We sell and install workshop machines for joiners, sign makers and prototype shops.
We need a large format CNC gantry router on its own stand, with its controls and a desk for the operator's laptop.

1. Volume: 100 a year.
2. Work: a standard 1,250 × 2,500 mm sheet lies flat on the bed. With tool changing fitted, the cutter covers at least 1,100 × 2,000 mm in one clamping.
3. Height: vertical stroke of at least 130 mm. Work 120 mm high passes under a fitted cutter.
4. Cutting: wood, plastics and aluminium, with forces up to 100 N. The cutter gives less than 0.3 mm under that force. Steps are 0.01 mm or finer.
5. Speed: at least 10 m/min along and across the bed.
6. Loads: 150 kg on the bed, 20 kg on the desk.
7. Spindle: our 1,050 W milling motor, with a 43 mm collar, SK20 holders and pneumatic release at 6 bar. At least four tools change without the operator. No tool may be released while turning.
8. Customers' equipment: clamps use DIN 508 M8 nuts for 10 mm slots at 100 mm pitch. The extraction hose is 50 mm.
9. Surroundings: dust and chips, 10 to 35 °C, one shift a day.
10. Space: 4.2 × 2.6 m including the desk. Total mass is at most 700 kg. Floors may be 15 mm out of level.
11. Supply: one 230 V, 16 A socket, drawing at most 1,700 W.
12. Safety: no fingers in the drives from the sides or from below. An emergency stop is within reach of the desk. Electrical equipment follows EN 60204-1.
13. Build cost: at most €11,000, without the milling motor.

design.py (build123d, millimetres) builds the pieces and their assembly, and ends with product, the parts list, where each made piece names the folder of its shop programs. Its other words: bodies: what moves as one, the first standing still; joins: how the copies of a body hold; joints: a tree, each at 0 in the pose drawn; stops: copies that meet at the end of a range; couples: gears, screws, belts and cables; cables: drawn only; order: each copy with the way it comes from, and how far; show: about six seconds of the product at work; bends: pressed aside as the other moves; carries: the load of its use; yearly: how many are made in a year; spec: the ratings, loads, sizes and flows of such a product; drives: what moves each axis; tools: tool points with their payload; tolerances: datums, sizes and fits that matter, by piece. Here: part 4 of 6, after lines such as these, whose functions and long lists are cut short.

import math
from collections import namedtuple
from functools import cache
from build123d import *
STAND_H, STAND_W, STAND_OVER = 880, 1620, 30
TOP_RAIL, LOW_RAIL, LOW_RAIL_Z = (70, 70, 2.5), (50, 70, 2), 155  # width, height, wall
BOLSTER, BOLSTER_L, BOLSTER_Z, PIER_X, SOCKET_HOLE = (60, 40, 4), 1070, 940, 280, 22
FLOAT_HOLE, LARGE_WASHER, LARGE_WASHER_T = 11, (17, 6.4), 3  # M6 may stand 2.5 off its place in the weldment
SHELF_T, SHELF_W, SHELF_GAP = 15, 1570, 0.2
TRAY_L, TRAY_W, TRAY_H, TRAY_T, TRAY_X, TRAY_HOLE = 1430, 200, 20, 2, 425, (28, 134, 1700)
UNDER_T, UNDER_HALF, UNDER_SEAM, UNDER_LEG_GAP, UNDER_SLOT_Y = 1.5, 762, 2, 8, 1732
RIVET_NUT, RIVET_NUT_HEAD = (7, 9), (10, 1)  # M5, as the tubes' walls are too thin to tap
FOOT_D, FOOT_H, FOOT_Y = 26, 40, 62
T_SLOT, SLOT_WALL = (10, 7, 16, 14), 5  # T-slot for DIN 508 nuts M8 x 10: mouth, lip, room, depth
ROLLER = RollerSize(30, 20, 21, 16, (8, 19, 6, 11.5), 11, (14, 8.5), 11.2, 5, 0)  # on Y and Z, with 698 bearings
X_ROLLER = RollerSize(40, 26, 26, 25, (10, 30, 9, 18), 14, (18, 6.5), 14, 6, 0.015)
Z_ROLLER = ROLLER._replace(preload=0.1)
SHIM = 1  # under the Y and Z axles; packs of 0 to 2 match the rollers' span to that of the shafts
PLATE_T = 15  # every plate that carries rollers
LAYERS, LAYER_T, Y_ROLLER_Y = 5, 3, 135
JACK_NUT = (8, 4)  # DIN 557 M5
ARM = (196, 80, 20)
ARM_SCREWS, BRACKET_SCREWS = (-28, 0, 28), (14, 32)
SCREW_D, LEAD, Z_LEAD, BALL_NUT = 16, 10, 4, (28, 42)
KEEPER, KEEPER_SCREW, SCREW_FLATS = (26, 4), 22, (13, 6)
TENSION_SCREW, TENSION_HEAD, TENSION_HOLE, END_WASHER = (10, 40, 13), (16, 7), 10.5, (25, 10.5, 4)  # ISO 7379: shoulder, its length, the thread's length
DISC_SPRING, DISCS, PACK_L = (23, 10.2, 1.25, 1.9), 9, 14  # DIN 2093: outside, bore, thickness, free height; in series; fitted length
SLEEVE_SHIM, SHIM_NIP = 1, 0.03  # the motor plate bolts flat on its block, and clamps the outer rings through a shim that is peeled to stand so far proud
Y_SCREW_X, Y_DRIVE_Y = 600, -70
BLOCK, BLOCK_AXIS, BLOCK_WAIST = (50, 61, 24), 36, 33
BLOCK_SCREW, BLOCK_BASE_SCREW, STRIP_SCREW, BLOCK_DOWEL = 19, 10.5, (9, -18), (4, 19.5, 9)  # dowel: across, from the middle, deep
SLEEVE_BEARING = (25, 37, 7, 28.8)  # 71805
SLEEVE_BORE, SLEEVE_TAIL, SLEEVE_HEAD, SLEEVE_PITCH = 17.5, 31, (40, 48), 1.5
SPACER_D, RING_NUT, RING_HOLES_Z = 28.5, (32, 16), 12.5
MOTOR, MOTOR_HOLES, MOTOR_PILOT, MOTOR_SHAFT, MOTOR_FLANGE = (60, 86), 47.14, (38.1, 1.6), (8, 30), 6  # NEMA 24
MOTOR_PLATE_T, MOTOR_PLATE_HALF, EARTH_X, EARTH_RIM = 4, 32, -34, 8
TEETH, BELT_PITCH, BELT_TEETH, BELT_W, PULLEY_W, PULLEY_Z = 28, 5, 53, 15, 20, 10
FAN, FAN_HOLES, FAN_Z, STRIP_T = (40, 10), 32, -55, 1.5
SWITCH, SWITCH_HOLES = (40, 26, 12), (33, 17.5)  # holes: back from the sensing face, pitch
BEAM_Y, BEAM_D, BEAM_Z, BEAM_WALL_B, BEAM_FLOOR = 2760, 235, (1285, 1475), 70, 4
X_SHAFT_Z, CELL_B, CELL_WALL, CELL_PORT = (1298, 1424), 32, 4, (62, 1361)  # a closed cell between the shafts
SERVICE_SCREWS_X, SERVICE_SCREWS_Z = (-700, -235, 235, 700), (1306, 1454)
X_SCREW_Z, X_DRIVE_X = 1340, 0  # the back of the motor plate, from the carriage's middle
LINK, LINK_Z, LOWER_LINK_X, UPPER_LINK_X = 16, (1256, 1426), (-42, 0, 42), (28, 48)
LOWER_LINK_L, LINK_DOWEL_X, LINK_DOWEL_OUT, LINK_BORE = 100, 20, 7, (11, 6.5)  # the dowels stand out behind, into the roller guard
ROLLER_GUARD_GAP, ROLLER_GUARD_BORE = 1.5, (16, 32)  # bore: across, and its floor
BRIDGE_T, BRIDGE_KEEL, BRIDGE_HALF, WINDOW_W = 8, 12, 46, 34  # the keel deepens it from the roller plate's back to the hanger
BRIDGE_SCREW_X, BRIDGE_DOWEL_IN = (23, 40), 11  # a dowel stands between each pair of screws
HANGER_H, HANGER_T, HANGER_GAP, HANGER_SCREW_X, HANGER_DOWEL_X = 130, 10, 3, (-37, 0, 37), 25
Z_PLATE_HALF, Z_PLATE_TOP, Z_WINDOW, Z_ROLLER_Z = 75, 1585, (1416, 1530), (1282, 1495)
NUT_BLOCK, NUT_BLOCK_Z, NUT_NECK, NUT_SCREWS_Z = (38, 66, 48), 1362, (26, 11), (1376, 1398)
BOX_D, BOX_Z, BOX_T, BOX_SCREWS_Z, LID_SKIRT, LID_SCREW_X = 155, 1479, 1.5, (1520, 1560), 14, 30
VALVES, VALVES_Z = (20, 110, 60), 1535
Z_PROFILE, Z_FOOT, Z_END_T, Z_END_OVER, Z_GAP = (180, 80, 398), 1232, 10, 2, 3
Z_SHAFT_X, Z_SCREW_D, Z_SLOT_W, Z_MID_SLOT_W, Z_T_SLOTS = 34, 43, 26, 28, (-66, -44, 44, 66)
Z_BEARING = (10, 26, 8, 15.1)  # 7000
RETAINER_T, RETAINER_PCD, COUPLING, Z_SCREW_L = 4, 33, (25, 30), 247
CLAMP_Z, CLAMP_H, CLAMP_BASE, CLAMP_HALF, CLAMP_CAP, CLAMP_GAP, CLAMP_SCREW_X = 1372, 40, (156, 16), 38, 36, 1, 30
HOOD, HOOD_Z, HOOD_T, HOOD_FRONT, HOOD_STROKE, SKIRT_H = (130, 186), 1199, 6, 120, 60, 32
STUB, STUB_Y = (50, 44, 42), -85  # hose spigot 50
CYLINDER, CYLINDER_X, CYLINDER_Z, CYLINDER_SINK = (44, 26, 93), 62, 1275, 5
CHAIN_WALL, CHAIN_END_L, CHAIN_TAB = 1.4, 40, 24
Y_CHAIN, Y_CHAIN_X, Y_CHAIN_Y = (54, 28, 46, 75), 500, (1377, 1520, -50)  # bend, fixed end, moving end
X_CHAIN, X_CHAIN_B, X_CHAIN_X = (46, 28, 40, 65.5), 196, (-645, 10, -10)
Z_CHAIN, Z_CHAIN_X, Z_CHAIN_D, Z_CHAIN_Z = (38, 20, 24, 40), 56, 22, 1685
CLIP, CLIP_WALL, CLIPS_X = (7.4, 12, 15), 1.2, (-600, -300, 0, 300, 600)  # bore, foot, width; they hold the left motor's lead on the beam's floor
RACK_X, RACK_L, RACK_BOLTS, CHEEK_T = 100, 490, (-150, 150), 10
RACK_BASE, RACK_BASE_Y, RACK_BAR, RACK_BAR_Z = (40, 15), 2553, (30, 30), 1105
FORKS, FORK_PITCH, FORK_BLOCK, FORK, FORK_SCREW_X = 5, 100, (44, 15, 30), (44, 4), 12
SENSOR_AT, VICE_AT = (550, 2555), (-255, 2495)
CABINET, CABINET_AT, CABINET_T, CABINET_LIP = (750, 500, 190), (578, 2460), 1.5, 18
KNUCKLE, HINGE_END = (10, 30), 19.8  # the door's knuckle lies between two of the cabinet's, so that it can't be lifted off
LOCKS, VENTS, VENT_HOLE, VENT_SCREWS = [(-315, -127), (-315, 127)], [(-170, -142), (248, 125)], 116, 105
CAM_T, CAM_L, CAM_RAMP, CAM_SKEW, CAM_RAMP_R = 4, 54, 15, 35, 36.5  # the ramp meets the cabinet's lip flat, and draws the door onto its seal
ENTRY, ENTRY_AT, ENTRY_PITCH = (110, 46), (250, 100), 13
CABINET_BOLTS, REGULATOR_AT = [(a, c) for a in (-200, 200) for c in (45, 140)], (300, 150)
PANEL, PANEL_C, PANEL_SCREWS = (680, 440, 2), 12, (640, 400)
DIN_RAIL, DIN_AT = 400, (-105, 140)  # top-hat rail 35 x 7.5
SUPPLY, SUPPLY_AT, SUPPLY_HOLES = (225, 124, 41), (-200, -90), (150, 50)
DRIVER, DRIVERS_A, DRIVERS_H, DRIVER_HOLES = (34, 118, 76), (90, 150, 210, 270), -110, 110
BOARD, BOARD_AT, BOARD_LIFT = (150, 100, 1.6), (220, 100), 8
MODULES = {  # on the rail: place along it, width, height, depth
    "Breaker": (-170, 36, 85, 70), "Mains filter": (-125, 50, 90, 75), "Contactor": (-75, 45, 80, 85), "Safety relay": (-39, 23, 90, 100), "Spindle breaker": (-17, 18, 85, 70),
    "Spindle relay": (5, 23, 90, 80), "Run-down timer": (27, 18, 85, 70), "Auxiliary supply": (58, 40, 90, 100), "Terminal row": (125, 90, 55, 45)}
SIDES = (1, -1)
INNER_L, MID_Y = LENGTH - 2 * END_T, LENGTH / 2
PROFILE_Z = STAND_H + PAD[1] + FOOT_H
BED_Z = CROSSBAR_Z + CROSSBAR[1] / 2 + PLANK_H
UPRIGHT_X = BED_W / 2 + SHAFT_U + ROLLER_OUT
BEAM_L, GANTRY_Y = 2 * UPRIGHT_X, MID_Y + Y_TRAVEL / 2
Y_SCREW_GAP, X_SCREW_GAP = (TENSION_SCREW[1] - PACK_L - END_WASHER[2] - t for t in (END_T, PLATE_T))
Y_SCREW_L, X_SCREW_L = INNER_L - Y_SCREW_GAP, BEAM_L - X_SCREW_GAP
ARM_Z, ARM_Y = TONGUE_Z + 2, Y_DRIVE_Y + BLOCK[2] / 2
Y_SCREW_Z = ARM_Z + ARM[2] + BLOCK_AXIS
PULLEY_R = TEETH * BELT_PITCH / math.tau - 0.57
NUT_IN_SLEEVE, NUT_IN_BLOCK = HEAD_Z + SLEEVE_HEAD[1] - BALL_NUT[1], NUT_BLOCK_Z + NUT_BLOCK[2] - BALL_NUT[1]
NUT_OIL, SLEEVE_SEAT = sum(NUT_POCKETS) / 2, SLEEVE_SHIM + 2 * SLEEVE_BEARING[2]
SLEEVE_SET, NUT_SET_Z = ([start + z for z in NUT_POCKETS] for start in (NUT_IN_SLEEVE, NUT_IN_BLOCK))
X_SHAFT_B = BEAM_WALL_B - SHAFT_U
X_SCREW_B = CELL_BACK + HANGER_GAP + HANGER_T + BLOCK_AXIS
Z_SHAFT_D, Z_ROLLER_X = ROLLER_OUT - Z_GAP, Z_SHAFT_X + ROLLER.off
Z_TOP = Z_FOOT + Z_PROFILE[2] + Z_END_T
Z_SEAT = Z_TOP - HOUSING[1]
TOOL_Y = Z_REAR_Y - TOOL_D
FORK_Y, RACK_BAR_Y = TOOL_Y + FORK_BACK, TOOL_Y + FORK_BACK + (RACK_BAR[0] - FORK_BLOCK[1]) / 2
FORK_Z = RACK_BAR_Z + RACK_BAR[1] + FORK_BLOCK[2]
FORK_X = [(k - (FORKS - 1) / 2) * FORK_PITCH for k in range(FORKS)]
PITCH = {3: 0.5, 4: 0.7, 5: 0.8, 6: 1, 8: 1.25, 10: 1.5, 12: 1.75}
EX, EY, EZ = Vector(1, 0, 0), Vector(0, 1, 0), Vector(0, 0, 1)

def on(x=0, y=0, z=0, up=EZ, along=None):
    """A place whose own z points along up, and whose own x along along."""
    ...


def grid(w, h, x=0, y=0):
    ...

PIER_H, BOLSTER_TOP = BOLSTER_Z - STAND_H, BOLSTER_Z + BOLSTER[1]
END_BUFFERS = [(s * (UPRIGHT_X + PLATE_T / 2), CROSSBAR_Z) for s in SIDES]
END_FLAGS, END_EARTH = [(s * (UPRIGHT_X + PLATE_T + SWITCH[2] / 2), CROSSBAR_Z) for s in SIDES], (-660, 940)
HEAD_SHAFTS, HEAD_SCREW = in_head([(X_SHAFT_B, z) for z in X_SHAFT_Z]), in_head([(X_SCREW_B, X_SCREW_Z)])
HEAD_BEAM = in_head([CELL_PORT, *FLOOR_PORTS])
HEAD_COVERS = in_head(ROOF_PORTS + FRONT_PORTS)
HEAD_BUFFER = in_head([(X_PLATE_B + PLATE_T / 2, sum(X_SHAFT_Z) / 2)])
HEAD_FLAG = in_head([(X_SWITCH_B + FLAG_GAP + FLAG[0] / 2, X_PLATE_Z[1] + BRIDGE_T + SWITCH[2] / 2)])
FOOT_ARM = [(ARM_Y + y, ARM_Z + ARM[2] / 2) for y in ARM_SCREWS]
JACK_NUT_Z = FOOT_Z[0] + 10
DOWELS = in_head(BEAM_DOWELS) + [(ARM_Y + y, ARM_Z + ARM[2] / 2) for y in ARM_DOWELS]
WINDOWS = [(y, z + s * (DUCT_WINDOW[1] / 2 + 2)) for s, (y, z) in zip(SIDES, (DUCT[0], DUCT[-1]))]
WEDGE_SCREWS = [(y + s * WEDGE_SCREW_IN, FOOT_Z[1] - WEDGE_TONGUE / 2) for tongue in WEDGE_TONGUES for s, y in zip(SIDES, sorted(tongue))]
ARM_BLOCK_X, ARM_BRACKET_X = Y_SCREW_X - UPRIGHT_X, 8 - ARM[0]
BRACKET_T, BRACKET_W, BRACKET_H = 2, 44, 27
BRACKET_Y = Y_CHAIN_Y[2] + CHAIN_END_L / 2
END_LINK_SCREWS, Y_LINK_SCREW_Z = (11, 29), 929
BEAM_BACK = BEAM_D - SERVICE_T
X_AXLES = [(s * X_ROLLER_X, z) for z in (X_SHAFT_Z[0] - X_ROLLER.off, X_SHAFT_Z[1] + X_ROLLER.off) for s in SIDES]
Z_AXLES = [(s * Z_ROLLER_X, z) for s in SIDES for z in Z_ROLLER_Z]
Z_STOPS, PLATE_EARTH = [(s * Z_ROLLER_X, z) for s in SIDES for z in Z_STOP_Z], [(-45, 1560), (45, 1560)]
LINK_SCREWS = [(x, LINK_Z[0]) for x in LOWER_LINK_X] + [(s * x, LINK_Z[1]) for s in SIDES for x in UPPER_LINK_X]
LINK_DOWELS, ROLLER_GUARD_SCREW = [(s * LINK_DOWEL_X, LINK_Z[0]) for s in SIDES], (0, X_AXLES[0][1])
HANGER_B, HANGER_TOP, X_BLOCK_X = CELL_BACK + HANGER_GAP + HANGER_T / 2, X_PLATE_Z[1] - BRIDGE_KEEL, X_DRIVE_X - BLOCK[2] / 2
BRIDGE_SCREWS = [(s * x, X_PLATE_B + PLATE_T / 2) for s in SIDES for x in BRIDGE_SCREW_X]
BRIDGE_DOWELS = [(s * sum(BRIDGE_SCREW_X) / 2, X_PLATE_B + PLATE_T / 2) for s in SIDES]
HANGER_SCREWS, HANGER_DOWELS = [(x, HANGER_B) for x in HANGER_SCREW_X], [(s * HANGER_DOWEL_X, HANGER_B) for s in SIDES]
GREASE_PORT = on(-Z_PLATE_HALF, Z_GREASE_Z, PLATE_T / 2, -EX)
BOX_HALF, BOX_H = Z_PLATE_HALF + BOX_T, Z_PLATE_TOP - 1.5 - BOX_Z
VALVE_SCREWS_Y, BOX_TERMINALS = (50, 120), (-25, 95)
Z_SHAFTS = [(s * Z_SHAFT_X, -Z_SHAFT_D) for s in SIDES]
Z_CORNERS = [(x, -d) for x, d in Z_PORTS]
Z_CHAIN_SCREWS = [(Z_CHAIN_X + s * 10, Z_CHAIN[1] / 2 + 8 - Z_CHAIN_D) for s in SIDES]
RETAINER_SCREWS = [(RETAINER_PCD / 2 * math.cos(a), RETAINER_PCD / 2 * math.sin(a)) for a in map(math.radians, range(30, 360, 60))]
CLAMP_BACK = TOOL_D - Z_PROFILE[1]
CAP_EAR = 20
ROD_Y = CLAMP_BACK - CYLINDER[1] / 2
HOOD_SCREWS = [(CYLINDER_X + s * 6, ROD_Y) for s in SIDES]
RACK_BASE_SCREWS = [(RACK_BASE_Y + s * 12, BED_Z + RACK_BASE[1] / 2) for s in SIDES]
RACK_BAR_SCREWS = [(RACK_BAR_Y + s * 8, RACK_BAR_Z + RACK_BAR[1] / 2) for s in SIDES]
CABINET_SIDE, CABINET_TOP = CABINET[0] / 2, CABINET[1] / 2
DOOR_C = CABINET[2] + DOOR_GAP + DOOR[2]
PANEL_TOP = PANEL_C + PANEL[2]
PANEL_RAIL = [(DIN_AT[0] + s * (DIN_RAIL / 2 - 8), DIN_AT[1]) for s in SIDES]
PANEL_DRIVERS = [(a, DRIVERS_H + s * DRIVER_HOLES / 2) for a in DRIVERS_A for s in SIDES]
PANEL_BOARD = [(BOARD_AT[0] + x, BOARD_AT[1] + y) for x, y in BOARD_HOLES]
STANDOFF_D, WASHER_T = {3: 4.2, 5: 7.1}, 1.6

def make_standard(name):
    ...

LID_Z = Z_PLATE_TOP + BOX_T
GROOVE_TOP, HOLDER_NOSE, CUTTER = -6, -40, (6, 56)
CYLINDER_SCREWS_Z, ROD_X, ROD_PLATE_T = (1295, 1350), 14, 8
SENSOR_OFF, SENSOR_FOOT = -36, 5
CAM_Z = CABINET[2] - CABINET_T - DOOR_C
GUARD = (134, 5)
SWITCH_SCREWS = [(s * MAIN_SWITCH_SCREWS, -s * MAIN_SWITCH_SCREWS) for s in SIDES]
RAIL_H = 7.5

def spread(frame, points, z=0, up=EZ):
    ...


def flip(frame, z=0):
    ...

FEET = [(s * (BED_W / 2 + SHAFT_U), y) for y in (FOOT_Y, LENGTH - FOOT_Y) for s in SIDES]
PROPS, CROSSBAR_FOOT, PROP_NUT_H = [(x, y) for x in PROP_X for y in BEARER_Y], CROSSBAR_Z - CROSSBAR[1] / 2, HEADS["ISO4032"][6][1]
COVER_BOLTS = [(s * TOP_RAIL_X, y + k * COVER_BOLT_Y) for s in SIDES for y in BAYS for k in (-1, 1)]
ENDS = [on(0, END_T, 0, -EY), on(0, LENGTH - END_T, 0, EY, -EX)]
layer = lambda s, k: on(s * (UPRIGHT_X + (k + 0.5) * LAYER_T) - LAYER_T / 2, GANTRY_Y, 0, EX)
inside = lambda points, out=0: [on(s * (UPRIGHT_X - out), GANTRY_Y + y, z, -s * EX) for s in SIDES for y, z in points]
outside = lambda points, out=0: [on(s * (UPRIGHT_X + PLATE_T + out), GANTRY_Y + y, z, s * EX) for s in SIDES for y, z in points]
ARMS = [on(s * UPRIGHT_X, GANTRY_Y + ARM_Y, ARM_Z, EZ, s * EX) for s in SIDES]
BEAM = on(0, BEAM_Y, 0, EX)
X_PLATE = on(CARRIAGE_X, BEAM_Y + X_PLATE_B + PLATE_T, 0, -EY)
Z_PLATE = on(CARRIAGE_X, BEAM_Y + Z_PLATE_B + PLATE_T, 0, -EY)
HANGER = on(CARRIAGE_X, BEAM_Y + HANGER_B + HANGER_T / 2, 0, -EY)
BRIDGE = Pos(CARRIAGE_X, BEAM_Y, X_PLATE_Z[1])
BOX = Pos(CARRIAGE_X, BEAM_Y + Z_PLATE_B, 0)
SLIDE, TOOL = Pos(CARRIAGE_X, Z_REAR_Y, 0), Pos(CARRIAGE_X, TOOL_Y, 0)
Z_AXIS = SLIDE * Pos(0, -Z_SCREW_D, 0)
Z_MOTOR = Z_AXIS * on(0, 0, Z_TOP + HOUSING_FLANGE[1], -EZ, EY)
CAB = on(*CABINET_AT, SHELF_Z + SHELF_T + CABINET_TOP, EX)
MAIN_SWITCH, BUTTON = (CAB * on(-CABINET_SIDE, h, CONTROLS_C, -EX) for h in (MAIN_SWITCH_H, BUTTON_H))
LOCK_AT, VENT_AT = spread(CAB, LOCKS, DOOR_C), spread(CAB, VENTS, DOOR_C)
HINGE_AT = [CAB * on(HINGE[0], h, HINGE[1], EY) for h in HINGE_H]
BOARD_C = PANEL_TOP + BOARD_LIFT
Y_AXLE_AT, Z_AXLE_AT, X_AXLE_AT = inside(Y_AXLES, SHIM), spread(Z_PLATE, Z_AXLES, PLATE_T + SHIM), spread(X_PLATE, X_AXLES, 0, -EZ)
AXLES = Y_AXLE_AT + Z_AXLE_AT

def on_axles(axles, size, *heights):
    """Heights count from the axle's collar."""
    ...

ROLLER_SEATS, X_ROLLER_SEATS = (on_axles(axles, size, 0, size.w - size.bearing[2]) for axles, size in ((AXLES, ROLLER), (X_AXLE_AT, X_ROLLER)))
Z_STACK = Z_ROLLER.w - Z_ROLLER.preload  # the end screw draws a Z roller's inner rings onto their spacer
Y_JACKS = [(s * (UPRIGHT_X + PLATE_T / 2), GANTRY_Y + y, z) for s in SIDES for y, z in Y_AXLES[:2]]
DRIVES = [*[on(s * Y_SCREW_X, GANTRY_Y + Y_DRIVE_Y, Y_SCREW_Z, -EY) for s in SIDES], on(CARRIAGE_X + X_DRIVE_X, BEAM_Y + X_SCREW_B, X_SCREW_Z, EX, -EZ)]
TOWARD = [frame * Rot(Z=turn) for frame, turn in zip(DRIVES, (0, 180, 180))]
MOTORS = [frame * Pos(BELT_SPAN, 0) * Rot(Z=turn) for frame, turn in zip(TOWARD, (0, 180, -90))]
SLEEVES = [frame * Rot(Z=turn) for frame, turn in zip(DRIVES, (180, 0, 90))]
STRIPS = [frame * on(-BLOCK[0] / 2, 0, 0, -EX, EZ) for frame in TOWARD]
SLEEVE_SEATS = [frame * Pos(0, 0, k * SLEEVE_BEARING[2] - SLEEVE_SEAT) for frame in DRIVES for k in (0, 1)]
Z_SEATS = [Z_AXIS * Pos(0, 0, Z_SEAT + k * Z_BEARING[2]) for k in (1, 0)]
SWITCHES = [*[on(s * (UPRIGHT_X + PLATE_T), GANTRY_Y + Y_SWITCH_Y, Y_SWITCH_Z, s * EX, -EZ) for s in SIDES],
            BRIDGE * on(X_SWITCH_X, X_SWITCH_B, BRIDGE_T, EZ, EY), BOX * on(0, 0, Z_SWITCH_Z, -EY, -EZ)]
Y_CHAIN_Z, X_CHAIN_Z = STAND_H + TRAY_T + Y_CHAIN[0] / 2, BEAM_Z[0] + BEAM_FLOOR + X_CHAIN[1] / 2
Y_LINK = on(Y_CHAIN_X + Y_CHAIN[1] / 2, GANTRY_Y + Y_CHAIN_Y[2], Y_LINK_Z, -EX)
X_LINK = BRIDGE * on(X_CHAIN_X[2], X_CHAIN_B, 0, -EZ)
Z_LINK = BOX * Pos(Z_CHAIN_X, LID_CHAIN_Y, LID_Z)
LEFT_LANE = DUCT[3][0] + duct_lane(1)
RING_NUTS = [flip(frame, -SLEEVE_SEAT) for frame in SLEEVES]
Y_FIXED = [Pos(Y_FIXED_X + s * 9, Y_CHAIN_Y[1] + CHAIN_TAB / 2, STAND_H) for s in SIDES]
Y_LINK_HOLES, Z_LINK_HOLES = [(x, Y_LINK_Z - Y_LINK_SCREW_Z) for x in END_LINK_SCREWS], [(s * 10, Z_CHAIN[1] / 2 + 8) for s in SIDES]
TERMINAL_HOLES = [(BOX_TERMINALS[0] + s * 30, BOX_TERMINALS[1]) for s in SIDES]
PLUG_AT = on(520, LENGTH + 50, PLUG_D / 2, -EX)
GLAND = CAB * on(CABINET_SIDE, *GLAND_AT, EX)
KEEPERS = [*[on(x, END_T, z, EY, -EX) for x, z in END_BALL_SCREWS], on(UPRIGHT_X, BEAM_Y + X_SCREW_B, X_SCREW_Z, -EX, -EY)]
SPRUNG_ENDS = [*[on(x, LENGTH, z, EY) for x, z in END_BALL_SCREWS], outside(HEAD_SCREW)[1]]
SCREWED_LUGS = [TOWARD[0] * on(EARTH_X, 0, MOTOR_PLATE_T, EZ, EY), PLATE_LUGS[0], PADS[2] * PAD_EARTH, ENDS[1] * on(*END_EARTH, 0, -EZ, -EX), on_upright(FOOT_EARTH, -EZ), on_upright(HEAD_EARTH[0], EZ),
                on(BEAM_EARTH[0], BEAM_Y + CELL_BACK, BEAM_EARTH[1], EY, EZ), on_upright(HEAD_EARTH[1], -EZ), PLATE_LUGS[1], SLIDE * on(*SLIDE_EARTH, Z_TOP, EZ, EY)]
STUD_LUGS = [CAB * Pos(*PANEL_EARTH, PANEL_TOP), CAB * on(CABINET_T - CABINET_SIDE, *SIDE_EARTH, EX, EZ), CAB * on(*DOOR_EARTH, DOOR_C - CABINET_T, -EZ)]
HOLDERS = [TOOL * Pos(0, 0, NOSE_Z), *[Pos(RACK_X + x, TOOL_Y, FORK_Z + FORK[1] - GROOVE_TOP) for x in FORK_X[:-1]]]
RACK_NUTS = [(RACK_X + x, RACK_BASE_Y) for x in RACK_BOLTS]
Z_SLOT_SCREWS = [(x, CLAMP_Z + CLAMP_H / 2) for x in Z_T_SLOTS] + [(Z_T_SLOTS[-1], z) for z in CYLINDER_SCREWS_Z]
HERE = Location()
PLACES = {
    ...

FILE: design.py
    "Buffer": [p for end in ENDS for p in spread(end, END_BUFFERS, 0, -EZ)] + inside(HEAD_BUFFER),
    "Home flag": spread(ENDS[1], END_FLAGS, 0, -EZ) + [inside(HEAD_FLAG)[1] * Rot(Z=90)],
    "Round foot": spread(HERE, FEET, PROFILE_Z - FOOT_H),
    "Slot bolt": [on(x, y, PROFILE_Z + 3, EZ, EY) for x, y in FEET],
    "Pad screw": spread(HERE, FEET, STAND_H - LARGE_WASHER_T, -EZ),
    "Prop bolt": spread(HERE, PROPS, CROSSBAR_FOOT + 3),
    "Prop nut": [p for z in (CROSSBAR_FOOT, BOLSTER_TOP + LARGE_WASHER_T + PROP_NUT_H, BOLSTER_TOP - BOLSTER[2] - LARGE_WASHER_T) for p in spread(HERE, PROPS, z, -EZ)],
    "Large washer": spread(HERE, PROPS, BOLSTER_TOP) + spread(HERE, PROPS, BOLSTER_TOP - BOLSTER[2], -EZ) + spread(HERE, FEET, STAND_H, -EZ),
    "Cover bolt": [on(x, y, STAND_H + LARGE_WASHER_T + 3, EZ, EY) for x, y in COVER_BOLTS],
    "Cover washer": spread(HERE, COVER_BOLTS, STAND_H) + spread(HERE, COVER_BOLTS, STAND_H - TOP_RAIL[2], -EZ),
    "Cover nut": spread(HERE, COVER_BOLTS, STAND_H - TOP_RAIL[2] - LARGE_WASHER_T, -EZ),
    "End washer": SPRUNG_ENDS,
    "Disc springs": [end * Pos(0, 0, END_WASHER[2]) for end in SPRUNG_ENDS],
    "Tension screw": [end * Pos(0, 0, END_WASHER[2] + PACK_L) for end in SPRUNG_ENDS],
    "Screw keeper": KEEPERS,
    "Keeper screw": [keeper * Pos(0, KEEPER_SCREW, KEEPER[1]) for keeper in KEEPERS],
    "Y ball screw": [on(s * Y_SCREW_X, MID_Y - Y_SCREW_GAP / 2, Y_SCREW_Z, EY) for s in SIDES],
    "Y chain": [on(Y_CHAIN_X - Y_CHAIN[3], Y_CHAIN_Y[0], Y_CHAIN_Z, -EZ, EY)],
    "Y chain screw": [hole * Pos(0, 0, TRAY_T + CHAIN_WALL) for hole in Y_FIXED],

    "Axle": AXLES,
    "Axle shim": [flip(frame) for frame in AXLES],
    "Axle nut": [flip(frame, -SHIM - PLATE_T) for frame in AXLES],
    "Roller": on_axles(AXLES, ROLLER, ROLLER.w / 2),
    "Roller spacer": on_axles(Y_AXLE_AT, ROLLER, ROLLER.bearing[2]),
    "Z roller spacer": on_axles(Z_AXLE_AT, Z_ROLLER, Z_ROLLER.bearing[2]),
    "Roller inner ring": ROLLER_SEATS[:2 * len(Y_AXLE_AT)] + on_axles(Z_AXLE_AT, Z_ROLLER, 0, Z_STACK - Z_ROLLER.bearing[2]),
    "Roller outer ring": ROLLER_SEATS,
    "Roller screw": on_axles(Y_AXLE_AT, ROLLER, ROLLER.w) + on_axles(Z_AXLE_AT, Z_ROLLER, Z_STACK),
    "X axle": X_AXLE_AT,
    "X axle nut": [flip(frame, -PLATE_T) for frame in X_AXLE_AT],
    "X roller": on_axles(X_AXLE_AT, X_ROLLER, X_ROLLER.w / 2),
    "X roller spacer": on_axles(X_AXLE_AT, X_ROLLER, X_ROLLER.bearing[2]),
    "X roller inner ring": X_ROLLER_SEATS,
    "X roller outer ring": X_ROLLER_SEATS,
    "X roller screw": on_axles(X_AXLE_AT, X_ROLLER, X_ROLLER.w),
    "Y jack screw": [on(x, y, z - 24, -EZ) for x, y, z in Y_JACKS],
    "Jack nut": [on(x, y, JACK_NUT_Z, EZ, EY) for x, y, _ in Y_JACKS],
    "Jack screw": [X_PLATE * on(x, z - 21, PLATE_T / 2, -EY) for x, z in X_AXLES[:2]] + [Z_PLATE * on(x + 20, z, PLATE_T / 2, EX) for x, z in Z_AXLES[:2]],

    "Inner skin": [layer(s, 0) for s in SIDES],
    "Core layer": [layer(s, k) for s in SIDES for k in range(1, LAYERS - 1)],
    "Outer skin": [layer(s, LAYERS - 1) for s in SIDES],
    "Dowel": inside(DOWELS, 0.5 - PLATE_T),
    "Duct grommet": inside(WINDOWS, -LAYER_T),
    "Lip wedge": [on(s * (UPRIGHT_X + PLATE_T / 2), GANTRY_Y, 0, EX) for s in SIDES],
    "Rear lip wedge": [on(s * (UPRIGHT_X + PLATE_T / 2), GANTRY_Y, 0, EX) for s in SIDES],
    "Wedge screw": outside(WEDGE_SCREWS),
    "Head shaft screw": outside(HEAD_SCREW)[:1] + outside(HEAD_SHAFTS),
    "Head beam screw": outside(HEAD_BEAM),
    "Head cover screw": outside(HEAD_COVERS),
    "Drive arm": ARMS,
    "Arm screw": outside(FOOT_ARM),
    "Chain bracket": [on(Y_CHAIN_X + Y_CHAIN[1] / 2, GANTRY_Y + BRACKET_Y, ARM_Z + ARM[2], EZ, -EX)],
    "Bracket screw": spread(ARMS[0], [(ARM_BRACKET_X, y) for y in BRACKET_SCREWS], ARM[2] + BRACKET_T),
    "Bracket nut": spread(Y_LINK, Y_LINK_HOLES, -BRACKET_T, -EZ),
    "Y end link": [Y_LINK],
    "X end link": [X_LINK],
    "Z end link": [Z_LINK],
    "End link screw": spread(Y_LINK, Y_LINK_HOLES, CHAIN_WALL) + spread(X_LINK, [(x, 0) for x in END_LINK_SCREWS], CHAIN_WALL),
    "Home switch": SWITCHES,
    "Switch screw": [switch * Pos(-SWITCH_HOLES[0], s * SWITCH_HOLES[1] / 2, SWITCH[2]) for switch in SWITCHES for s in SIDES],

    "Bearing block": DRIVES,
    "Block dowel": [frame * on(s * BLOCK_DOWEL[1], BLOCK_DOWEL[2] - 1.5 - BLOCK_AXIS, -BLOCK[2] / 2, -EY) for frame in DRIVES for s in SIDES],
    "Sleeve inner ring": SLEEVE_SEATS,
    "Sleeve outer ring": SLEEVE_SEATS,
    "Sleeve shim": [frame * Pos(0, 0, -SLEEVE_SHIM) for frame in DRIVES],
    "Motor plate": TOWARD,
    "Motor plate screw": [p for frame in DRIVES for p in spread(frame, grid(2 * BLOCK_SCREW, 2 * BLOCK_SCREW), MOTOR_PLATE_T)],
    "Nut sleeve": SLEEVES,
    "Sleeve spacer": SLEEVES,
    "Nut pulley": [frame * Pos(0, 0, PULLEY_Z) for frame in SLEEVES],
    "Ring nut": RING_NUTS,
    "Ring set screw": [frame * on(0, SLEEVE_BEARING[0] / 2 + 3, RING_HOLES_Z, EY) for frame in RING_NUTS],
    "Y ball nut": [frame * Pos(0, 0, NUT_IN_SLEEVE) for frame in SLEEVES[:2]],
    "X ball nut": [SLEEVES[2] * Pos(0, 0, NUT_IN_SLEEVE)],
    "Nut set screw": [frame * on(BALL_NUT[0] / 2 + 6, 0, z, EX) for frame in SLEEVES for z in SLEEVE_SET] + [Z_AXIS * on(0, -BALL_NUT[0] / 2 - 6, z, -EY) for z in NUT_SET_Z],
    "Grease nipple": [*[frame * on(SLEEVE_HEAD[0] / 2, 0, NUT_IN_SLEEVE + NUT_OIL, EX) for frame in SLEEVES], Z_PLATE * GREASE_PORT],
    "Motor case": MOTORS + [Z_MOTOR],
    "Motor rotor": MOTORS + [Z_MOTOR],
    "Motor screw": [p for frame in MOTORS for p in spread(frame, grid(MOTOR_HOLES, MOTOR_HOLES), -MOTOR_FLANGE, -EZ)],
    "Motor nut": [p for frame in MOTORS for p in spread(frame, grid(MOTOR_HOLES, MOTOR_HOLES), MOTOR_PLATE_T)],
    "Motor pulley": [frame * Pos(0, 0, PULLEY_Z) for frame in MOTORS],
    "Pulley set screw": [frame * on(r + 6, 0, PULLEY_Z + PULLEY_W / 2, EX) for frames, r in ((SLEEVES, SLEEVE_BEARING[0] / 2), (MOTORS, MOTOR_SHAFT[0] / 2 - 0.5)) for frame in frames],
    "Belt": [frame * Pos(0, 0, PULLEY_Z + (PULLEY_W - BELT_W) / 2) for frame in TOWARD],
    "Fan strip": STRIPS,
    "Motor fan": [strip * Pos(FAN_Z, 0, -FAN[1]) for strip in STRIPS],
    "Strip screw": [p for strip in STRIPS for p in spread(strip, grid(FAN_HOLES, FAN_HOLES, FAN_Z) + [(STRIP_SCREW[1], s * STRIP_SCREW[0]) for s in SIDES], STRIP_T)],
    "Y block screw": [p for arm in ARMS for p in spread(arm, [(ARM_BLOCK_X + s * BLOCK_BASE_SCREW, 0) for s in SIDES], 0, -EZ)],
    "X block screw": spread(HANGER, [(X_BLOCK_X, X_SCREW_Z + s * BLOCK_BASE_SCREW) for s in SIDES], HANGER_T),
    "Earth lug": SCREWED_LUGS + STUD_LUGS,
    "Earth screw": [lug * Pos(0, 0, 0.8) for lug in SCREWED_LUGS],
    "Earth stud": [lug * Pos(0, 0, -t) for lug, t in zip(STUD_LUGS, (PANEL[2], CABINET_T, CABINET_T))],
    "Earth nut": [lug * Pos(0, 0, 0.8) for lug in STUD_LUGS],

    "Beam": [BEAM],
    "Beam roof": [BEAM],
    "Beam front": [BEAM],
    "Beam brush": [BEAM],
    "X shaft": [BEAM * Pos(X_SHAFT_B, z) for z in X_SHAFT_Z],
    "X ball screw": [on(X_SCREW_GAP / 2, BEAM_Y + X_SCREW_B, X_SCREW_Z, -EX)],
    "Service cover": [on(0, BEAM_Y + BEAM_BACK, sum(SERVICE_SCREWS_Z) / 2, EY)],
    "Service screw": [on(x, BEAM_Y + BEAM_D, z, EY) for x in SERVICE_SCREWS_X for z in SERVICE_SCREWS_Z],
    "X chain": [on(X_CHAIN_X[0], BEAM_Y + X_CHAIN_B, X_CHAIN_Z + X_CHAIN[3], -EY)],
    "Cable clip": [on(x, GANTRY_Y + LEFT_LANE, BEAM_Z[0] + BEAM_FLOOR, EX, EY) for x in CLIPS_X],
    "Z chain": [SLIDE * on(Z_CHAIN_X, Z_CHAIN[3] - Z_CHAIN_D, Z_CHAIN_Z, EX, -EZ)],
    "Chain screw": [*[Pos(X_CHAIN_X[1] + CHAIN_TAB / 2, BEAM_Y + X_CHAIN_B + s * 19, BEAM_Z[0] + BEAM_FLOOR + CHAIN_WALL) for s in SIDES],
                    *spread(Z_LINK, Z_LINK_HOLES, CHAIN_WALL), *spread(SLIDE, Z_CHAIN_SCREWS, Z_TOP + CHAIN_WALL)],

    "Roller plate": [X_PLATE],
    "Roller guard": [X_PLATE],
    "Roller guard screw": [X_PLATE * on(*ROLLER_GUARD_SCREW, -ROLLER_GUARD_BORE[1], -EZ)],
    "Z plate": [Z_PLATE],
    "Stop screw": spread(Z_PLATE, Z_STOPS, PLATE_T),
    "Lower link": [X_PLATE * Pos(0, LINK_Z[0], PLATE_T)],
    "Upper link": [X_PLATE * Pos(s * sum(UPPER_LINK_X) / 2, LINK_Z[1], PLATE_T) for s in SIDES],
    "Link dowel": spread(X_PLATE, LINK_DOWELS, -LINK_DOWEL_OUT),
    "Link screw": spread(X_PLATE, LINK_SCREWS, LINK_BORE[1], -EZ),
    "Bridge": [BRIDGE],
    "Hanger": [HANGER],
    "Bridge screw": spread(BRIDGE, BRIDGE_SCREWS, BRIDGE_T),
    "Bridge dowel": spread(BRIDGE, BRIDGE_DOWELS, -BRIDGE_DOWEL_IN) + spread(BRIDGE, HANGER_DOWELS, -BRIDGE_KEEL - BRIDGE_DOWEL_IN),
    "Hanger screw": spread(BRIDGE, HANGER_SCREWS, BRIDGE_T),
    "Z nut block": [BOX * Pos(0, 0, NUT_BLOCK_Z)],
    "Nut block screw": spread(Z_PLATE, [(0, z) for z in NUT_SCREWS_Z], 0, -EZ),
    "Z ball nut": [Z_AXIS * on(0, 0, NUT_IN_BLOCK, EZ, -EY)],
    "Box": [BOX * Pos(0, 0, BOX_Z)],
    "Box lid": [BOX * on(0, 0, LID_Z, -EZ, -EX)],
    "Lid grommet": [flip(Z_LINK)],
    "Box screw": [BOX * on(s * BOX_HALF, PLATE_T / 2, z, s * EX) for s in SIDES for z in BOX_SCREWS_Z] + spread(BOX, [(s * LID_SCREW_X, PLATE_T / 2) for s in SIDES], LID_Z),
    "Valve block": [BOX * on(BOX_HALF, sum(VALVE_SCREWS_Y) / 2, VALVES_Z, EX)],
    "Valve screw": [BOX * on(Z_PLATE_HALF, y, VALVES_Z, -EX) for y in VALVE_SCREWS_Y],
    "Box terminals": [BOX * Pos(*BOX_TERMINALS, BOX_Z + BOX_T)],
    "Terminal screw": spread(BOX, TERMINAL_HOLES, BOX_Z + BOX_T + 4),
    "Box nut": spread(BOX, TERMINAL_HOLES, BOX_Z, -EZ) + spread(Z_LINK, Z_LINK_HOLES, -BOX_T, -EZ),

    "Z profile": [SLIDE * Pos(0, 0, Z_FOOT + Z_PROFILE[2] / 2)],
    "Z shaft": spread(SLIDE, Z_SHAFTS, Z_FOOT + Z_PROFILE[2] / 2),
    "Side brush": [SLIDE * on(s * (Z_ROLLER_X + Z_SLOT_W / 2), -4.7, Z_FOOT, EZ, s * EX) for s in SIDES],
    "Middle brush": [SLIDE * Pos(Z_MID_SLOT_W / 2, -4.7, Z_FOOT)],
    "Z top plate": [SLIDE * Pos(0, 0, Z_TOP - Z_END_T)],
    "Z bottom plate": [SLIDE * Pos(0, 0, Z_FOOT - Z_END_T)],
    "Z end screw": spread(SLIDE, Z_CORNERS, Z_TOP) + spread(SLIDE, Z_CORNERS, Z_FOOT - Z_END_T, -EZ),
    "Z shaft screw": spread(SLIDE, Z_SHAFTS, Z_FOOT - Z_END_T, -EZ),
    "Z shaft top screw": spread(SLIDE, Z_SHAFTS, Z_TOP),
    "Z housing": [Z_AXIS * Pos(0, 0, Z_TOP)],
    "Z inner ring": Z_SEATS,
    "Z outer ring": Z_SEATS,
    "Bearing retainer": [Z_AXIS * Pos(0, 0, Z_SEAT - RETAINER_T)],
    "Retainer screw": spread(Z_AXIS, RETAINER_SCREWS, Z_SEAT - RETAINER_T, -EZ),
    "Z ball screw": [Z_AXIS * Pos(0, 0, Z_SEAT)],
    "Z locknut": [Z_AXIS * Pos(0, 0, Z_SEAT + 2 * Z_BEARING[2])],
    "Coupling": [Z_AXIS * Pos(0, 0, Z_SEAT + 2 * Z_BEARING[2] + 10)],
    "Z motor screw": spread(Z_MOTOR, grid(MOTOR_HOLES, MOTOR_HOLES), -MOTOR_FLANGE, -EZ),
    "Z slot nut": [TOOL * on(x, CLAMP_BACK + 3, z, EY, EZ) for x, z in Z_SLOT_SCREWS],
    "Clamp base": [TOOL * Pos(0, 0, CLAMP_Z)],
    "Clamp cap": [TOOL * Pos(0, 0, CLAMP_Z)],
    "Clamp screw": [TOOL * on(x, CLAMP_BACK - CLAMP_BASE[1], z, -EY) for x, z in Z_SLOT_SCREWS[:4]],
    "Cap screw": [TOOL * on(s * CLAMP_SCREW_X, -CAP_EAR, CLAMP_Z + CLAMP_H / 2, -EY) for s in SIDES],
    "Spindle motor": [TOOL],
    "Changer head": [TOOL],
    "Spindle shaft": [TOOL],
    "Tool holder": HOLDERS,
    "Cutter": [holder * Pos(0, 0, HOLDER_NOSE + 22) for holder in HOLDERS],
    "Cylinder body": [TOOL * Pos(CYLINDER_X, ROD_Y, CYLINDER_Z)],
    "Cylinder rods": [TOOL * Pos(CYLINDER_X, ROD_Y, HOOD_Z + HOOD_T)],
    "Cylinder screw": [TOOL * on(x, CLAMP_BACK - CYLINDER[1] + CYLINDER_SINK, z, -EY) for x, z in Z_SLOT_SCREWS[4:]],
    "Hood plate": [TOOL * Pos(0, 0, HOOD_Z)],
    "Hood screw": spread(TOOL, HOOD_SCREWS, HOOD_Z, -EZ),
    "Hood stub": [TOOL * Pos(0, STUB_Y, HOOD_Z + HOOD_T)],
    "Hood skirt": [TOOL * Pos(0, 0, HOOD_Z)],

    "Rack base": [Pos(RACK_X, RACK_BASE_Y, BED_Z)],
    "Rack bar": [Pos(RACK_X, RACK_BAR_Y, RACK_BAR_Z)],
    "Rack cheek": [on(RACK_X + s * (RACK_L + CHEEK_T) / 2 - CHEEK_T / 2, RACK_BASE_Y, BED_Z, EX) for s in SIDES],

    "Cheek screw": [on(RACK_X + s * (RACK_L / 2 + CHEEK_T), y, z, s * EX) for s in SIDES for y, z in RACK_BASE_SCREWS + RACK_BAR_SCREWS],
    "Fork block": [Pos(RACK_X + x, FORK_Y, FORK_Z - FORK_BLOCK[2]) for x in FORK_X],
    "Fork": [Pos(RACK_X + x, TOOL_Y, FORK_Z) for x in FORK_X],
    "Fork screw": [Pos(RACK_X + x + s * FORK_SCREW_X, FORK_Y, FORK_Z + FORK[1]) for x in FORK_X for s in SIDES],
    "T-nut": spread(HERE, RACK_NUTS + [SENSOR_AT], BED_Z - T_SLOT[1]),
    "Rack screw": spread(HERE, RACK_NUTS, BED_Z + RACK_BASE[1]),
    "Length sensor": [Pos(*SENSOR_AT, BED_Z)],
    "Sensor screw": [Pos(*SENSOR_AT, BED_Z + SENSOR_FOOT)],
    "Vice": [Pos(*VICE_AT, BED_Z)],

    "Cabinet": [CAB],
    "Cabinet roof": [CAB * on(0, CABINET_TOP, 0, -EY)],
    "Cabinet floor": [CAB * on(0, -CABINET_TOP, 0, EY, -EX)],
    "Cabinet bolt": [CAB * on(a, CABINET_T - CABINET_TOP, c, EY) for a, c in CABINET_BOLTS],
    "Cabinet washer": [CAB * on(a, -CABINET_TOP - SHELF_T, c, -EY) for a, c in CABINET_BOLTS],
    "Cabinet nut": [CAB * on(a, -CABINET_TOP - SHELF_T - WASHER_T, c, -EY) for a, c in CABINET_BOLTS],
    "Door seal": [CAB * Pos(0, 0, CABINET[2])],
    "Mains gland": [GLAND],
    "Gland nut": [flip(GLAND, -CABINET_T)],
    "Mains plug": [PLUG_AT],
    "Hinge fork": HINGE_AT,
    "Hinge pin": [hinge * Pos(0, 0, -HINGE_END) for hinge in HINGE_AT],
    "Hinge socket": HINGE_AT,
    "Door": [CAB * on(0, 0, DOOR_C, -EZ, -EX)],
    "Lock housing": LOCK_AT,
    "Lock insert": LOCK_AT,
    "Lock nut": [flip(lock, -CABINET_T) for lock in LOCK_AT],
    "Lock cam": [lock * Pos(0, 0, CAM_Z - CAM_T) for lock in LOCK_AT],
    "Cam screw": [flip(lock, CAM_Z - CAM_T) for lock in LOCK_AT],
    "Vent guard": VENT_AT,
    "Cabinet fan": [flip(vent, -CABINET_T) for vent in VENT_AT],
    "Vent screw": [p for vent in VENT_AT for p in spread(vent, grid(VENT_SCREWS, VENT_SCREWS), GUARD[1])],
    "Main switch": [MAIN_SWITCH * Pos(0, 0, -CABINET_T)],
    "Switch plate": [MAIN_SWITCH],
    "Switch handle": [MAIN_SWITCH],
    "Switch plate screw": spread(MAIN_SWITCH, SWITCH_SCREWS, 8),
    "Start button": [BUTTON],
    "Button nut": [flip(BUTTON, -CABINET_T)],
    "Entry plate": [CAB * on(ENTRY_AT[0], CABINET_TOP, ENTRY_AT[1], EY)],
    "Air regulator": [CAB * on(*REGULATOR_AT, 0, -EZ, -EX)],
    "Regulator screw": spread(CAB, [(REGULATOR_AT[0] + s * 14, REGULATOR_AT[1]) for s in SIDES], CABINET_T),
    "Panel standoff": spread(CAB, grid(*PANEL_SCREWS)),
    "Panel": [CAB * Pos(0, 0, PANEL_C)],
    "Panel nut": spread(CAB, PANEL_RAIL + PANEL_DRIVERS, PANEL_C, -EZ),
    "Panel screw": spread(CAB, grid(*PANEL_SCREWS), PANEL_TOP),
    "Top-hat rail": [CAB * Pos(*DIN_AT, PANEL_TOP)],
    **{name: [CAB * Pos(DIN_AT[0] + size[0], DIN_AT[1], PANEL_TOP + RAIL_H)] for name, size in MODULES.items()},
    "Drive supply": [CAB * Pos(*SUPPLY_AT, PANEL_TOP)],
    "Stepper driver": spread(CAB, [(a, DRIVERS_H) for a in DRIVERS_A], PANEL_TOP),
    "Unit screw": spread(CAB, PANEL_RAIL, PANEL_TOP + 1) + spread(CAB, PANEL_DRIVERS, PANEL_TOP + 2) + spread(CAB, grid(*SUPPLY_HOLES, *SUPPLY_AT), PANEL_C, -EZ),
    "Board standoff": spread(CAB, PANEL_BOARD, PANEL_C),
    "Control board": [CAB * Pos(*BOARD_AT, BOARD_C)],
    "Board screw": spread(CAB, PANEL_BOARD, BOARD_C + BOARD[2]),
}

# Screws, set screws and plain nuts on the frame, the gantry, the carriage and the slide are set with medium threadlocker.
# The uprights' coat is masked under the heads of their screws, which so carry the earth on to the beam's covers, the left upright and the arms.
STANDARD = {
    "Foot locknut": "ISO4032 M12", "Desk screw": "TAPPING 4.2x22", "Desk bolt": "ISO4017 M8x100", "Desk nut": "ISO10511 M8",
    "Crossbar screw": "ISO4762 M8x40", "Plank screw": "ISO10642 M5x30", "End shaft screw": "ISO7380 M8x25", "End port screw": "ISO7380 M6x25",
    "End crossbar screw": "ISO7380 M6x20", "Slot bolt": "ISO4017 M6x16", "Pad screw": "ISO4762 M6x35", "Y chain screw": "ISO7380 M4x6",
    "Prop bolt": "ISO4017 M6x35", "Prop nut": "ISO4032 M6", "Keeper screw": "ISO7380 M4x10", "Block dowel": "ISO2338 4x16", "Link dowel": "ISO2338 6x50", "Hinge pin": "ISO2338 6x70",
    "Cover bolt": "ISO4017 M6x20", "Cover nut": "ISO4032 M6", "Bridge dowel": "ISO2338 6x20", "Hanger screw": "ISO10642 M5x30", "Roller guard screw": "ISO4762 M8x45",
    "Axle nut": "ISO4032 M8", "X axle nut": "ISO4032 M10", "Roller screw": "ISO7380 M5x10", "Y jack screw": "ISO4026 M5x20", "Jack screw": "ISO4026 M6x16",
    "Dowel": "ISO2338 6x24", "Wedge screw": "ISO7380 M3x16", "Head shaft screw": "ISO7380 M8x30", "Head beam screw": "ISO7380 M6x30", "Head cover screw": "ISO7380 M5x25",
    "Arm screw": "ISO7380 M8x30", "Bracket screw": "ISO4762 M4x10", "End link screw": "ISO7380 M4x6", "Switch screw": "ISO7380 M3x20",
    "Motor plate screw": "ISO4762 M5x12", "Nut set screw": "ISO4026 M4x8", "Motor screw": "ISO4762 M5x16", "Motor nut": "ISO4032 M5", "Pulley set screw": "ISO4026 M4x6",
    "Strip screw": "ISO7380 M3x8", "Y block screw": "ISO4762 M6x30", "X block screw": "ISO10642 M6x20", "Earth screw": "ISO4762 M4x6",
    "Service screw": "ISO7380 M4x8", "Chain screw": "ISO7380 M3x5", "Link screw": "ISO4762 M6x35", "Bridge screw": "ISO4762 M5x20", "Nut block screw": "ISO10642 M6x30",
    "Box screw": "ISO7380 M4x10", "Valve screw": "ISO7380 M4x8", "Terminal screw": "ISO7380 M3x8", "Z shaft top screw": "ISO10642 M6x25",
    "Z end screw": "ISO7380 M5x20", "Z shaft screw": "ISO7380 M8x25", "Retainer screw": "ISO7380 M3x10", "Z motor screw": "ISO4762 M5x20", "Z slot nut": "ISO4032 M6",
    "Clamp screw": "ISO4762 M6x25", "Cap screw": "ISO4762 M6x35", "Cylinder screw": "ISO4762 M6x30", "Hood screw": "ISO10642 M4x12",
    "Cheek screw": "ISO7380 M5x20", "Fork screw": "ISO4762 M5x45", "Rack screw": "ISO10642 M8x25", "Sensor screw": "ISO4762 M8x16",
    "Cabinet bolt": "ISO4762 M6x25", "Cabinet nut": "ISO10511 M6", "Cam screw": "ISO7380 M5x8", "Vent screw": "ISO7380 M4x16", "Switch plate screw": "ISO7380 M4x20",
    "Regulator screw": "ISO7380 M4x8", "Panel standoff": "STANDOFF M5x12", "Panel screw": "ISO7380 M5x10", "Unit screw": "ISO7380 M4x6",
    "Board standoff": "STANDOFF M3x10", "Board screw": "ISO7380 M3x6", "Ring set screw": "ISO4026 M3x3", "Stop screw": "ISO4762 M6x12", "Cabinet washer": "ISO7089 M6",
    "Tray nut": "CLINCH M4", "Bracket nut": "CLINCH M4", "Panel nut": "CLINCH M4", "Box nut": "CLINCH M3", "Earth stud": "STUD M4x10", "Earth nut": "ISO10511 M4", "Mains gland": "GLAND M16"}


def copies(name, shape=None):
    shape = shape or make_standard(STANDARD[name])
    return [place * shape for place in PLACES[name]]


# Names of copies

def named(name, *numbers):
    """The copies of that piece with these numbers, or all of them."""
    return [f"{name}-{k}" for k in numbers or range(1, len(PLACES[name]) + 1)]


def share(name, k, each):
    """The kth lot, from 0, of so many copies."""
    return named(name, *range(k * each + 1, (k + 1) * each + 1))


def every(*names):
    return [copy for name in names for copy in named(name)]


def place_of(copy):
    name, _, number = copy.rpartition("-")
    return PLACES[name][int(number) - 1]


def numbers(vector):
    return [round(v, 3) + 0 for v in vector]


def way(copy):
    return place_of(copy).z_axis.direction


# Pieces

STEEL, SHEET, ALLOY, EXTRUDED = "mild steel S235", "steel DC01", "aluminium 6061-T6", "aluminium 6063-T6"
GREY, ORANGE, PALE, SILVER = "#66707f paint", "#f07d0a paint", "#e2e2dc paint", "#d6d7d9 aluminium"
MADE = [
    (STEEL, GREY, ["Leg", "Desk leg", "Leg cap", "Foot plate", "Top rail", "Low rail", "Top cross rail", "Low cross rail", "Top bearer", "Shelf bearer", "Stand pad",
                   "Pier", "Bolster", "Desk sleeve", "Chain tray", "End guard", "Desk plate", "Desk arm", "Desk post", "Desk flange"]),
    ("MDF", "#ecece6 paint", ["Shelf board", "Shelf strip", "Cabinet board", "Desk top"]),
    (EXTRUDED, SILVER, ["Side profile", "Side cover", "Crossbar", "End crossbar", "Bed plank", "Middle plank", "Beam", "Beam roof", "Beam front", "Z profile"]),
    ("hardened shaft steel", "steel", ["Y shaft", "X shaft", "Z shaft"]),
    (ALLOY, ORANGE, ["End plate", "Z top plate", "Z bottom plate"]),
    (STEEL, ORANGE, ["Inner skin", "Core layer", "Outer skin"]),
    (ALLOY, "aluminium", ["Round foot", "Drive arm", "Bearing block", "Roller plate", "Z plate", "Lower link", "Upper link", "Bridge", "Roller guard", "Z nut block",
                          "Z housing", "Clamp base", "Clamp cap", "Hood plate", "Rack base", "Rack bar", "Rack cheek", "Fork block"]),
    (ALLOY, "dark grey aluminium", ["Hood stub"]),
    (STEEL, "zinc steel", ["Hanger"]),
    ("aluminium 5052-H32", "aluminium", ["End underguard", "Middle underguard", "Slotted underguard"]),
    ("aluminium 5052-H32", SILVER, ["Service cover"]),
    ("aluminium 5052-H32", "white paint", ["Box", "Box lid"]),
    ("bearing steel 100Cr6", "steel", ["Roller", "X roller"]),
    ("alloy steel 42CrMo4", "blackened steel", ["Axle", "X axle"]),
    ("stainless steel 303", "stainless steel", ["Nut sleeve", "Sleeve spacer", "Ring nut", "Roller spacer", "X roller spacer", "Z roller spacer"]),
    ("stainless steel 304", "stainless steel", ["Motor plate", "Fan strip", "Bearing retainer", "Screw keeper", "Lock cam"]),
    ("PA12", "#ecd2a0 plastic", ["Lip wedge", "Rear lip wedge"]),
    ("acetal (POM)", "white plastic", ["Fork"]),
    (SHEET, PALE, ["Cabinet", "Cabinet roof", "Cabinet floor", "Door"]),
    ("galvanised steel DX51D", "zinc steel", ["Panel", "Chain bracket"]),
    ("FR4", "green plastic", ["Control board"])]


def thread(d, start, end, pitch=None, male=False):
    return {"male": male, "d": d, "pitch": pitch or PITCH[d], "from": list(start), "to": list(end)}


def tapped(d, points, z0, z1):
    return [thread(d, (x, y, z0), (x, y, z1)) for x, y in points]


def bought(name, material, finish, grams, threads=(), **more):
    return {"bought": name, "material": material, "finish": finish, "grams": grams, **({"threads": list(threads)} if threads else {}), **more}


def screw_ends(length):
    return [thread(8, (0, 0, s * length / 2), (0, 0, s * (length / 2 - 18))) for s in SIDES]


STEPPER = "stepper motor NEMA 24, 60 x 86, 3 Nm, 4.2 A, 48 V"
Y_SET, X_SET, Z_SET = (f"ball screw {SCREW_D} x {lead} C7, {length:g} long, with preloaded nut, grease groove and wipers" for lead, length in ((LEAD, Y_SCREW_L), (LEAD, X_SCREW_L), (Z_LEAD, Z_SCREW_L + 39)))
SPINDLE = "milling motor 230 V 1050 W 25000 rpm with pneumatic SK20 tool changer, clamp sensor and isolated speed input"
AIR_CYLINDER = "guided air cylinder, bore 16, stroke 60"
OPERATOR, LOCK = "red and yellow emergency-off rotary operator with detent", "quarter-turn lock M19 with friction seal"
STOP_UNIT = "emergency stop, red mushroom 40 that latches, two break contacts 24 V, in a yellow box"
BLACK, PLASTIC = "black plastic", "PA6"
BOUGHT = {
    "Levelling foot": bought("levelling foot 90, M12", "steel", BLACK, 210, [thread(12, (0, 0, 28), (0, 0, 95), male=True)]),
    **{name: bought(f"polyurethane sealing lip with bead, {name.split()[0].lower()} hand", "TPU", "#d9c48a plastic", 220, flexible=True) for name in ("Right lip", "Left lip")},
    "Buffer": bought("rubber buffer 15 x 20 with M4 stud", "rubber", "black rubber", 7, [thread(4, (0, 0, 0), (0, 0, -6), male=True)]),
    "Y ball screw": bought(Y_SET, "steel", "steel", 3900, screw_ends(Y_SCREW_L)),
    "X ball screw": bought(X_SET, "steel", "steel", 2000, screw_ends(X_SCREW_L)),
    "Z ball screw": bought(Z_SET, "steel", "steel", 360, [thread(10, (0, 0, 15), (0, 0, 25), 1, True)]),
    "Y ball nut": bought(Y_SET, "steel", "steel", 130),
    "X ball nut": bought(X_SET, "steel", "steel", 130),
    "Z ball nut": bought(Z_SET, "steel", "steel", 130),
    "Z locknut": bought("self-locking bearing nut M10 x 1 with collar", "steel", "blackened steel", 6, [thread(10, (0, 0, 0), (0, 0, 8), 1)]),
    "Coupling": bought("clamp coupling 25 x 30, bores 8", "aluminium", "aluminium", 32),
    **{f"Roller {ring} ring": {"bought": "BEARING 698"} for ring in ("inner", "outer")},
    **{f"X roller {ring} ring": bought("angular contact ball bearing 7200 B, 10 x 30 x 9, 40 degrees, C0 3.35 kN, sealed", "steel", "steel", grams) for ring, grams in (("inner", 12), ("outer", 18))},
    "X roller screw": bought("flanged button head screw ISO 7380-2 M6 x 12", "steel", "stainless steel", 4, [thread(6, (0, 0, 0), (0, 0, -12), male=True)]),
    "Underguard screw": bought("flanged button head screw ISO 7380-2 M5 x 12", "steel", "zinc steel", 2.7, [thread(5, (0, 0, 0), (0, 0, -12), male=True)]),
    "Rivet nut": bought("blind rivet nut M5, flat head, for walls of 0.5 to 3", "steel", "zinc steel", 1.8, [thread(5, (0, 0, RIVET_NUT_HEAD[1]), (0, 0, -RIVET_NUT[1]))]),
    "Tension screw": bought("shoulder screw ISO 7379 10 x 40, M8", "steel", "blackened steel", 39, [thread(8, (0, 0, -TENSION_SCREW[1]), (0, 0, -sum(TENSION_SCREW[1:])), male=True)]),
    "Disc springs": bought(f"{DISCS} disc springs DIN 2093 23 x 10.2 x 1.25 in series, free length {DISCS * DISC_SPRING[3]:.1f}, 1700 N at {PACK_L}", "spring steel", "blackened steel", 30),
    "Sleeve shim": bought("laminated shim ring 33 x 37 x 1.6, peeled to fit", "stainless steel", "stainless steel", 2),
    "Axle shim": bought("shim ring DIN 988 8 x 14 x 1", "steel", "steel", 1),
    "Jack nut": bought("square nut DIN 557 M5", "steel", "zinc steel", 1.3, tapped(5, [(0, 0)], 0, JACK_NUT[1])),
    **{name: bought("heavy washer DIN 7349 M6", "steel", "stainless steel", 5) for name in ("Large washer", "Cover washer")},
    "End washer": bought("heavy washer DIN 7349 M10, hardened", "steel", "zinc steel", 13),
    "Grease nipple": bought("funnel-type grease nipple DIN 3405 M6", "steel", "zinc steel", 2, [thread(6, (0, 0, 0), (0, 0, -5), male=True)]),
    **{f"{name} {ring} ring": bought(f"angular contact ball bearing {size}, sealed, of a preloaded back-to-back pair", "steel", "steel", grams)
       for name, size in (("Sleeve", "71805, 25 x 37 x 7"), ("Z", "7000, 10 x 26 x 8")) for ring, grams in (("inner", 8), ("outer", 12))},
    "Motor case": bought(STEPPER, "steel", "black paint", 1050),
    "Motor rotor": bought(STEPPER, "steel", "steel", 350),
    "Nut pulley": bought("timing pulley HTD 28-5M-15, flanged, bore 25", "steel", "zinc steel", 150, [thread(4, (SLEEVE_BEARING[0] / 2, 0, PULLEY_W / 2), (PULLEY_R - 2, 0, PULLEY_W / 2))]),
    "Motor pulley": bought("timing pulley HTD 28-5M-15, bore 8", "steel", "blackened steel", 200, [thread(4, (MOTOR_SHAFT[0] / 2, 0, PULLEY_W / 2), (PULLEY_R - 2, 0, PULLEY_W / 2))]),
    "Belt": bought(f"timing belt HTD {BELT_TEETH * BELT_PITCH}-5M-15", "rubber CR", "black rubber", 16),
    "Motor fan": bought("fan 40 x 10, 24 V 1 W", "PBT-GF30", BLACK, 15, tapped(3, grid(FAN_HOLES, FAN_HOLES), 0, FAN[1])),
    "Home switch": bought("inductive proximity sensor 40 x 26 x 12, 24 V PNP, range 5 on all metals", "PBT-GF30", BLACK, 30),
    "Home flag": bought("hexagon spacer M4 x 40 with stud", "steel", "zinc steel", 12, [thread(4, (0, 0, 0), (0, 0, -6), male=True)]),
    **{name: bought(f"snap-in edge grommet for a slot 28 x 134 in sheet of {t}", "TPE", BLACK, 5) for name, t in (("Tray grommet", TRAY_T), ("Underguard grommet", UNDER_T))},
    "Duct grommet": bought("snap-in edge grommet for a window 51 x 36", "TPE", BLACK, 2),
    "Lid grommet": bought("snap-in edge grommet for a window 33 x 16", "TPE", BLACK, 1),
    "Earth lug": bought("ring cable lug M4, 2.5 mm2", "copper", "blue plastic", 2),
    "Y chain": bought("energy chain 54 x 28, R 75, with its fixed end", PLASTIC, BLACK, 1000, flexible=True),
    "X chain": bought("energy chain 46 x 28, R 65, with its fixed end", PLASTIC, BLACK, 480, flexible=True),
    "Z chain": bought("energy chain 38 x 20, R 40, with its fixed end", PLASTIC, BLACK, 80, flexible=True),
    **{f"{axis} end link": bought(f"chain mounting bracket {size[0]} x {size[1]}", PLASTIC, BLACK, 8) for axis, size in (("X", X_CHAIN), ("Y", Y_CHAIN), ("Z", Z_CHAIN))},
    "Cable clip": bought("self-adhesive cable clip for a lead of 7", PLASTIC, BLACK, 1),
    "Beam brush": bought("self-adhesive brush strip 32", PLASTIC, BLACK, 70, flexible=True),
    "Side brush": bought("self-adhesive brush strip 32, short", PLASTIC, BLACK, 19, flexible=True),
    "Middle brush": bought("self-adhesive brush strip 34", PLASTIC, BLACK, 20, flexible=True),
    "Hood skirt": bought("self-adhesive brush skirt 32", PLASTIC, "#4a4f5a plastic", 35, flexible=True),
    "Spindle motor": bought(SPINDLE, "PA6-GF30", "#5d6168 plastic", 1300),
    "Changer head": bought(SPINDLE, "aluminium", "black paint", 1300),
    "Spindle shaft": bought(SPINDLE, "steel", "steel", 900),
    "Tool holder": bought("tool holder SK20 with pull stud and ER16 collet clamp", "steel", "steel", 190),
    "Cutter": {"bought": "router cutter 6, two flutes", "material": "steel", "finish": "steel"},
    "Cylinder body": bought(AIR_CYLINDER, "aluminium", "aluminium", 260),
    "Cylinder rods": bought(AIR_CYLINDER, "steel", "steel", 100, tapped(4, [(x - CYLINDER_X, 0) for x, _ in HOOD_SCREWS], 0, ROD_PLATE_T)),
    "Valve block": bought("manifold with three 3/2 solenoid valves 24 V 1 W and a silencer", "aluminium", "dark grey paint", 280, tapped(4, [(y - sum(VALVE_SCREWS_Y) / 2, 0) for y in VALVE_SCREWS_Y], 0, 10)),
    "Box terminals": bought("pluggable terminal strip, 12 ways", "PA6 V0", "green plastic", 25),
    "T-nut": bought("T-slot nut DIN 508 M8 x 10", "steel", "blackened steel", 12, tapped(8, [(0, 0)], -6, 6)),
    "Length sensor": bought("tool length sensor 24 V", "aluminium", "aluminium", 110),
    "Vice": bought("low machine vice 90", "aluminium", "aluminium", 950, prop=True),
    "Hinge fork": bought("weld-on hinge 70 for a pin of 6, the half with two knuckles", "steel", PALE, 60),
    "Hinge socket": bought("weld-on hinge 70 for a pin of 6, the half with one knuckle", "steel", PALE, 20),
    "Lock housing": bought(LOCK, "zinc", "chrome", 32, [thread(19, (0, 0, 0), (0, 0, CAM_Z + 0.1), 1, True)]),
    "Lock insert": bought(LOCK, "zinc", "chrome", 20, tapped(5, [(0, 0)], CAM_Z - 3.8, CAM_Z + 7.2)),
    "Lock nut": bought("panel nut M19 x 1", "steel", "zinc steel", 7, [thread(19, (0, 0, 0), (0, 0, 4), 1)]),
    "Door seal": bought("self-adhesive EPDM foam strip 10 x 5", "foam", "black rubber", 18),
    "Gland nut": bought("panel nut M16 x 1.5", "PA6", "grey plastic", 1, [thread(16, (0, 0, 0), (0, 0, 4), 1.5)]),
    "Mains plug": bought("earthed mains plug CEE 7/7, 230 V 16 A", "PVC", BLACK, 50),
    "Vent guard": bought("fan grille 120 with filter mat", "ABS V0", "#3c3838 plastic", 60),
    "Cabinet fan": bought("fan 120 x 25, 24 V 3 W", "PBT-GF30", BLACK, 140, tapped(4, grid(VENT_SCREWS, VENT_SCREWS), 0, 25)),
    "Main switch": bought("main switch 2-pole 230 V 25 A", "PA6 V0", "grey plastic", 150, tapped(4, SWITCH_SCREWS, 0, -12)),
    "Switch plate": bought(OPERATOR, "PC", "#f2b90d plastic", 30),
    "Switch handle": bought(OPERATOR, "PC", "#c0201a plastic", 35),
    "Start button": bought("push button 22, green, 24 V 2 A", "PA6 V0", "#1c5a34 plastic", 30, [thread(22, (0, 0, 0), (0, 0, -12), 1, True)]),
    "Stop box": bought(STOP_UNIT, "PC V0", "#f2b90d plastic", 150),
    "Stop button": bought(STOP_UNIT, "PC V0", "#c0201a plastic", 20),
    "Button nut": bought("panel nut M22 x 1", "PA6", BLACK, 2, [thread(22, (0, 0, 0), (0, 0, 4), 1)]),
    "Entry plate": bought("snap-in split cable entry frame with slit grommets and strain relief, 14 ways", "TPE", "grey plastic", 45),
    "Air regulator": bought("air filter regulator G1/4 with coupling plug and pressure switch, 8 bar", "aluminium", "dark grey paint", 320, tapped(4, [(s * 14, 0) for s in SIDES], 0, 10)),
    "Top-hat rail": bought("top-hat rail EN 60715 35 x 7.5", "steel", "zinc steel", 130),
    "Breaker": bought("circuit breaker 2-pole C16, 230 V, with residual current trip 30 mA (the fuse)", "PA6 V0", "white plastic", 220),
    "Mains filter": bought("mains filter 230 V 16 A", "PA6 V0", "grey plastic", 400),
    "Contactor": bought("contactor 3-pole 18 A, coil 24 V DC with suppressor, with mirror contact", "PA6 V0", "dark grey plastic", 350),
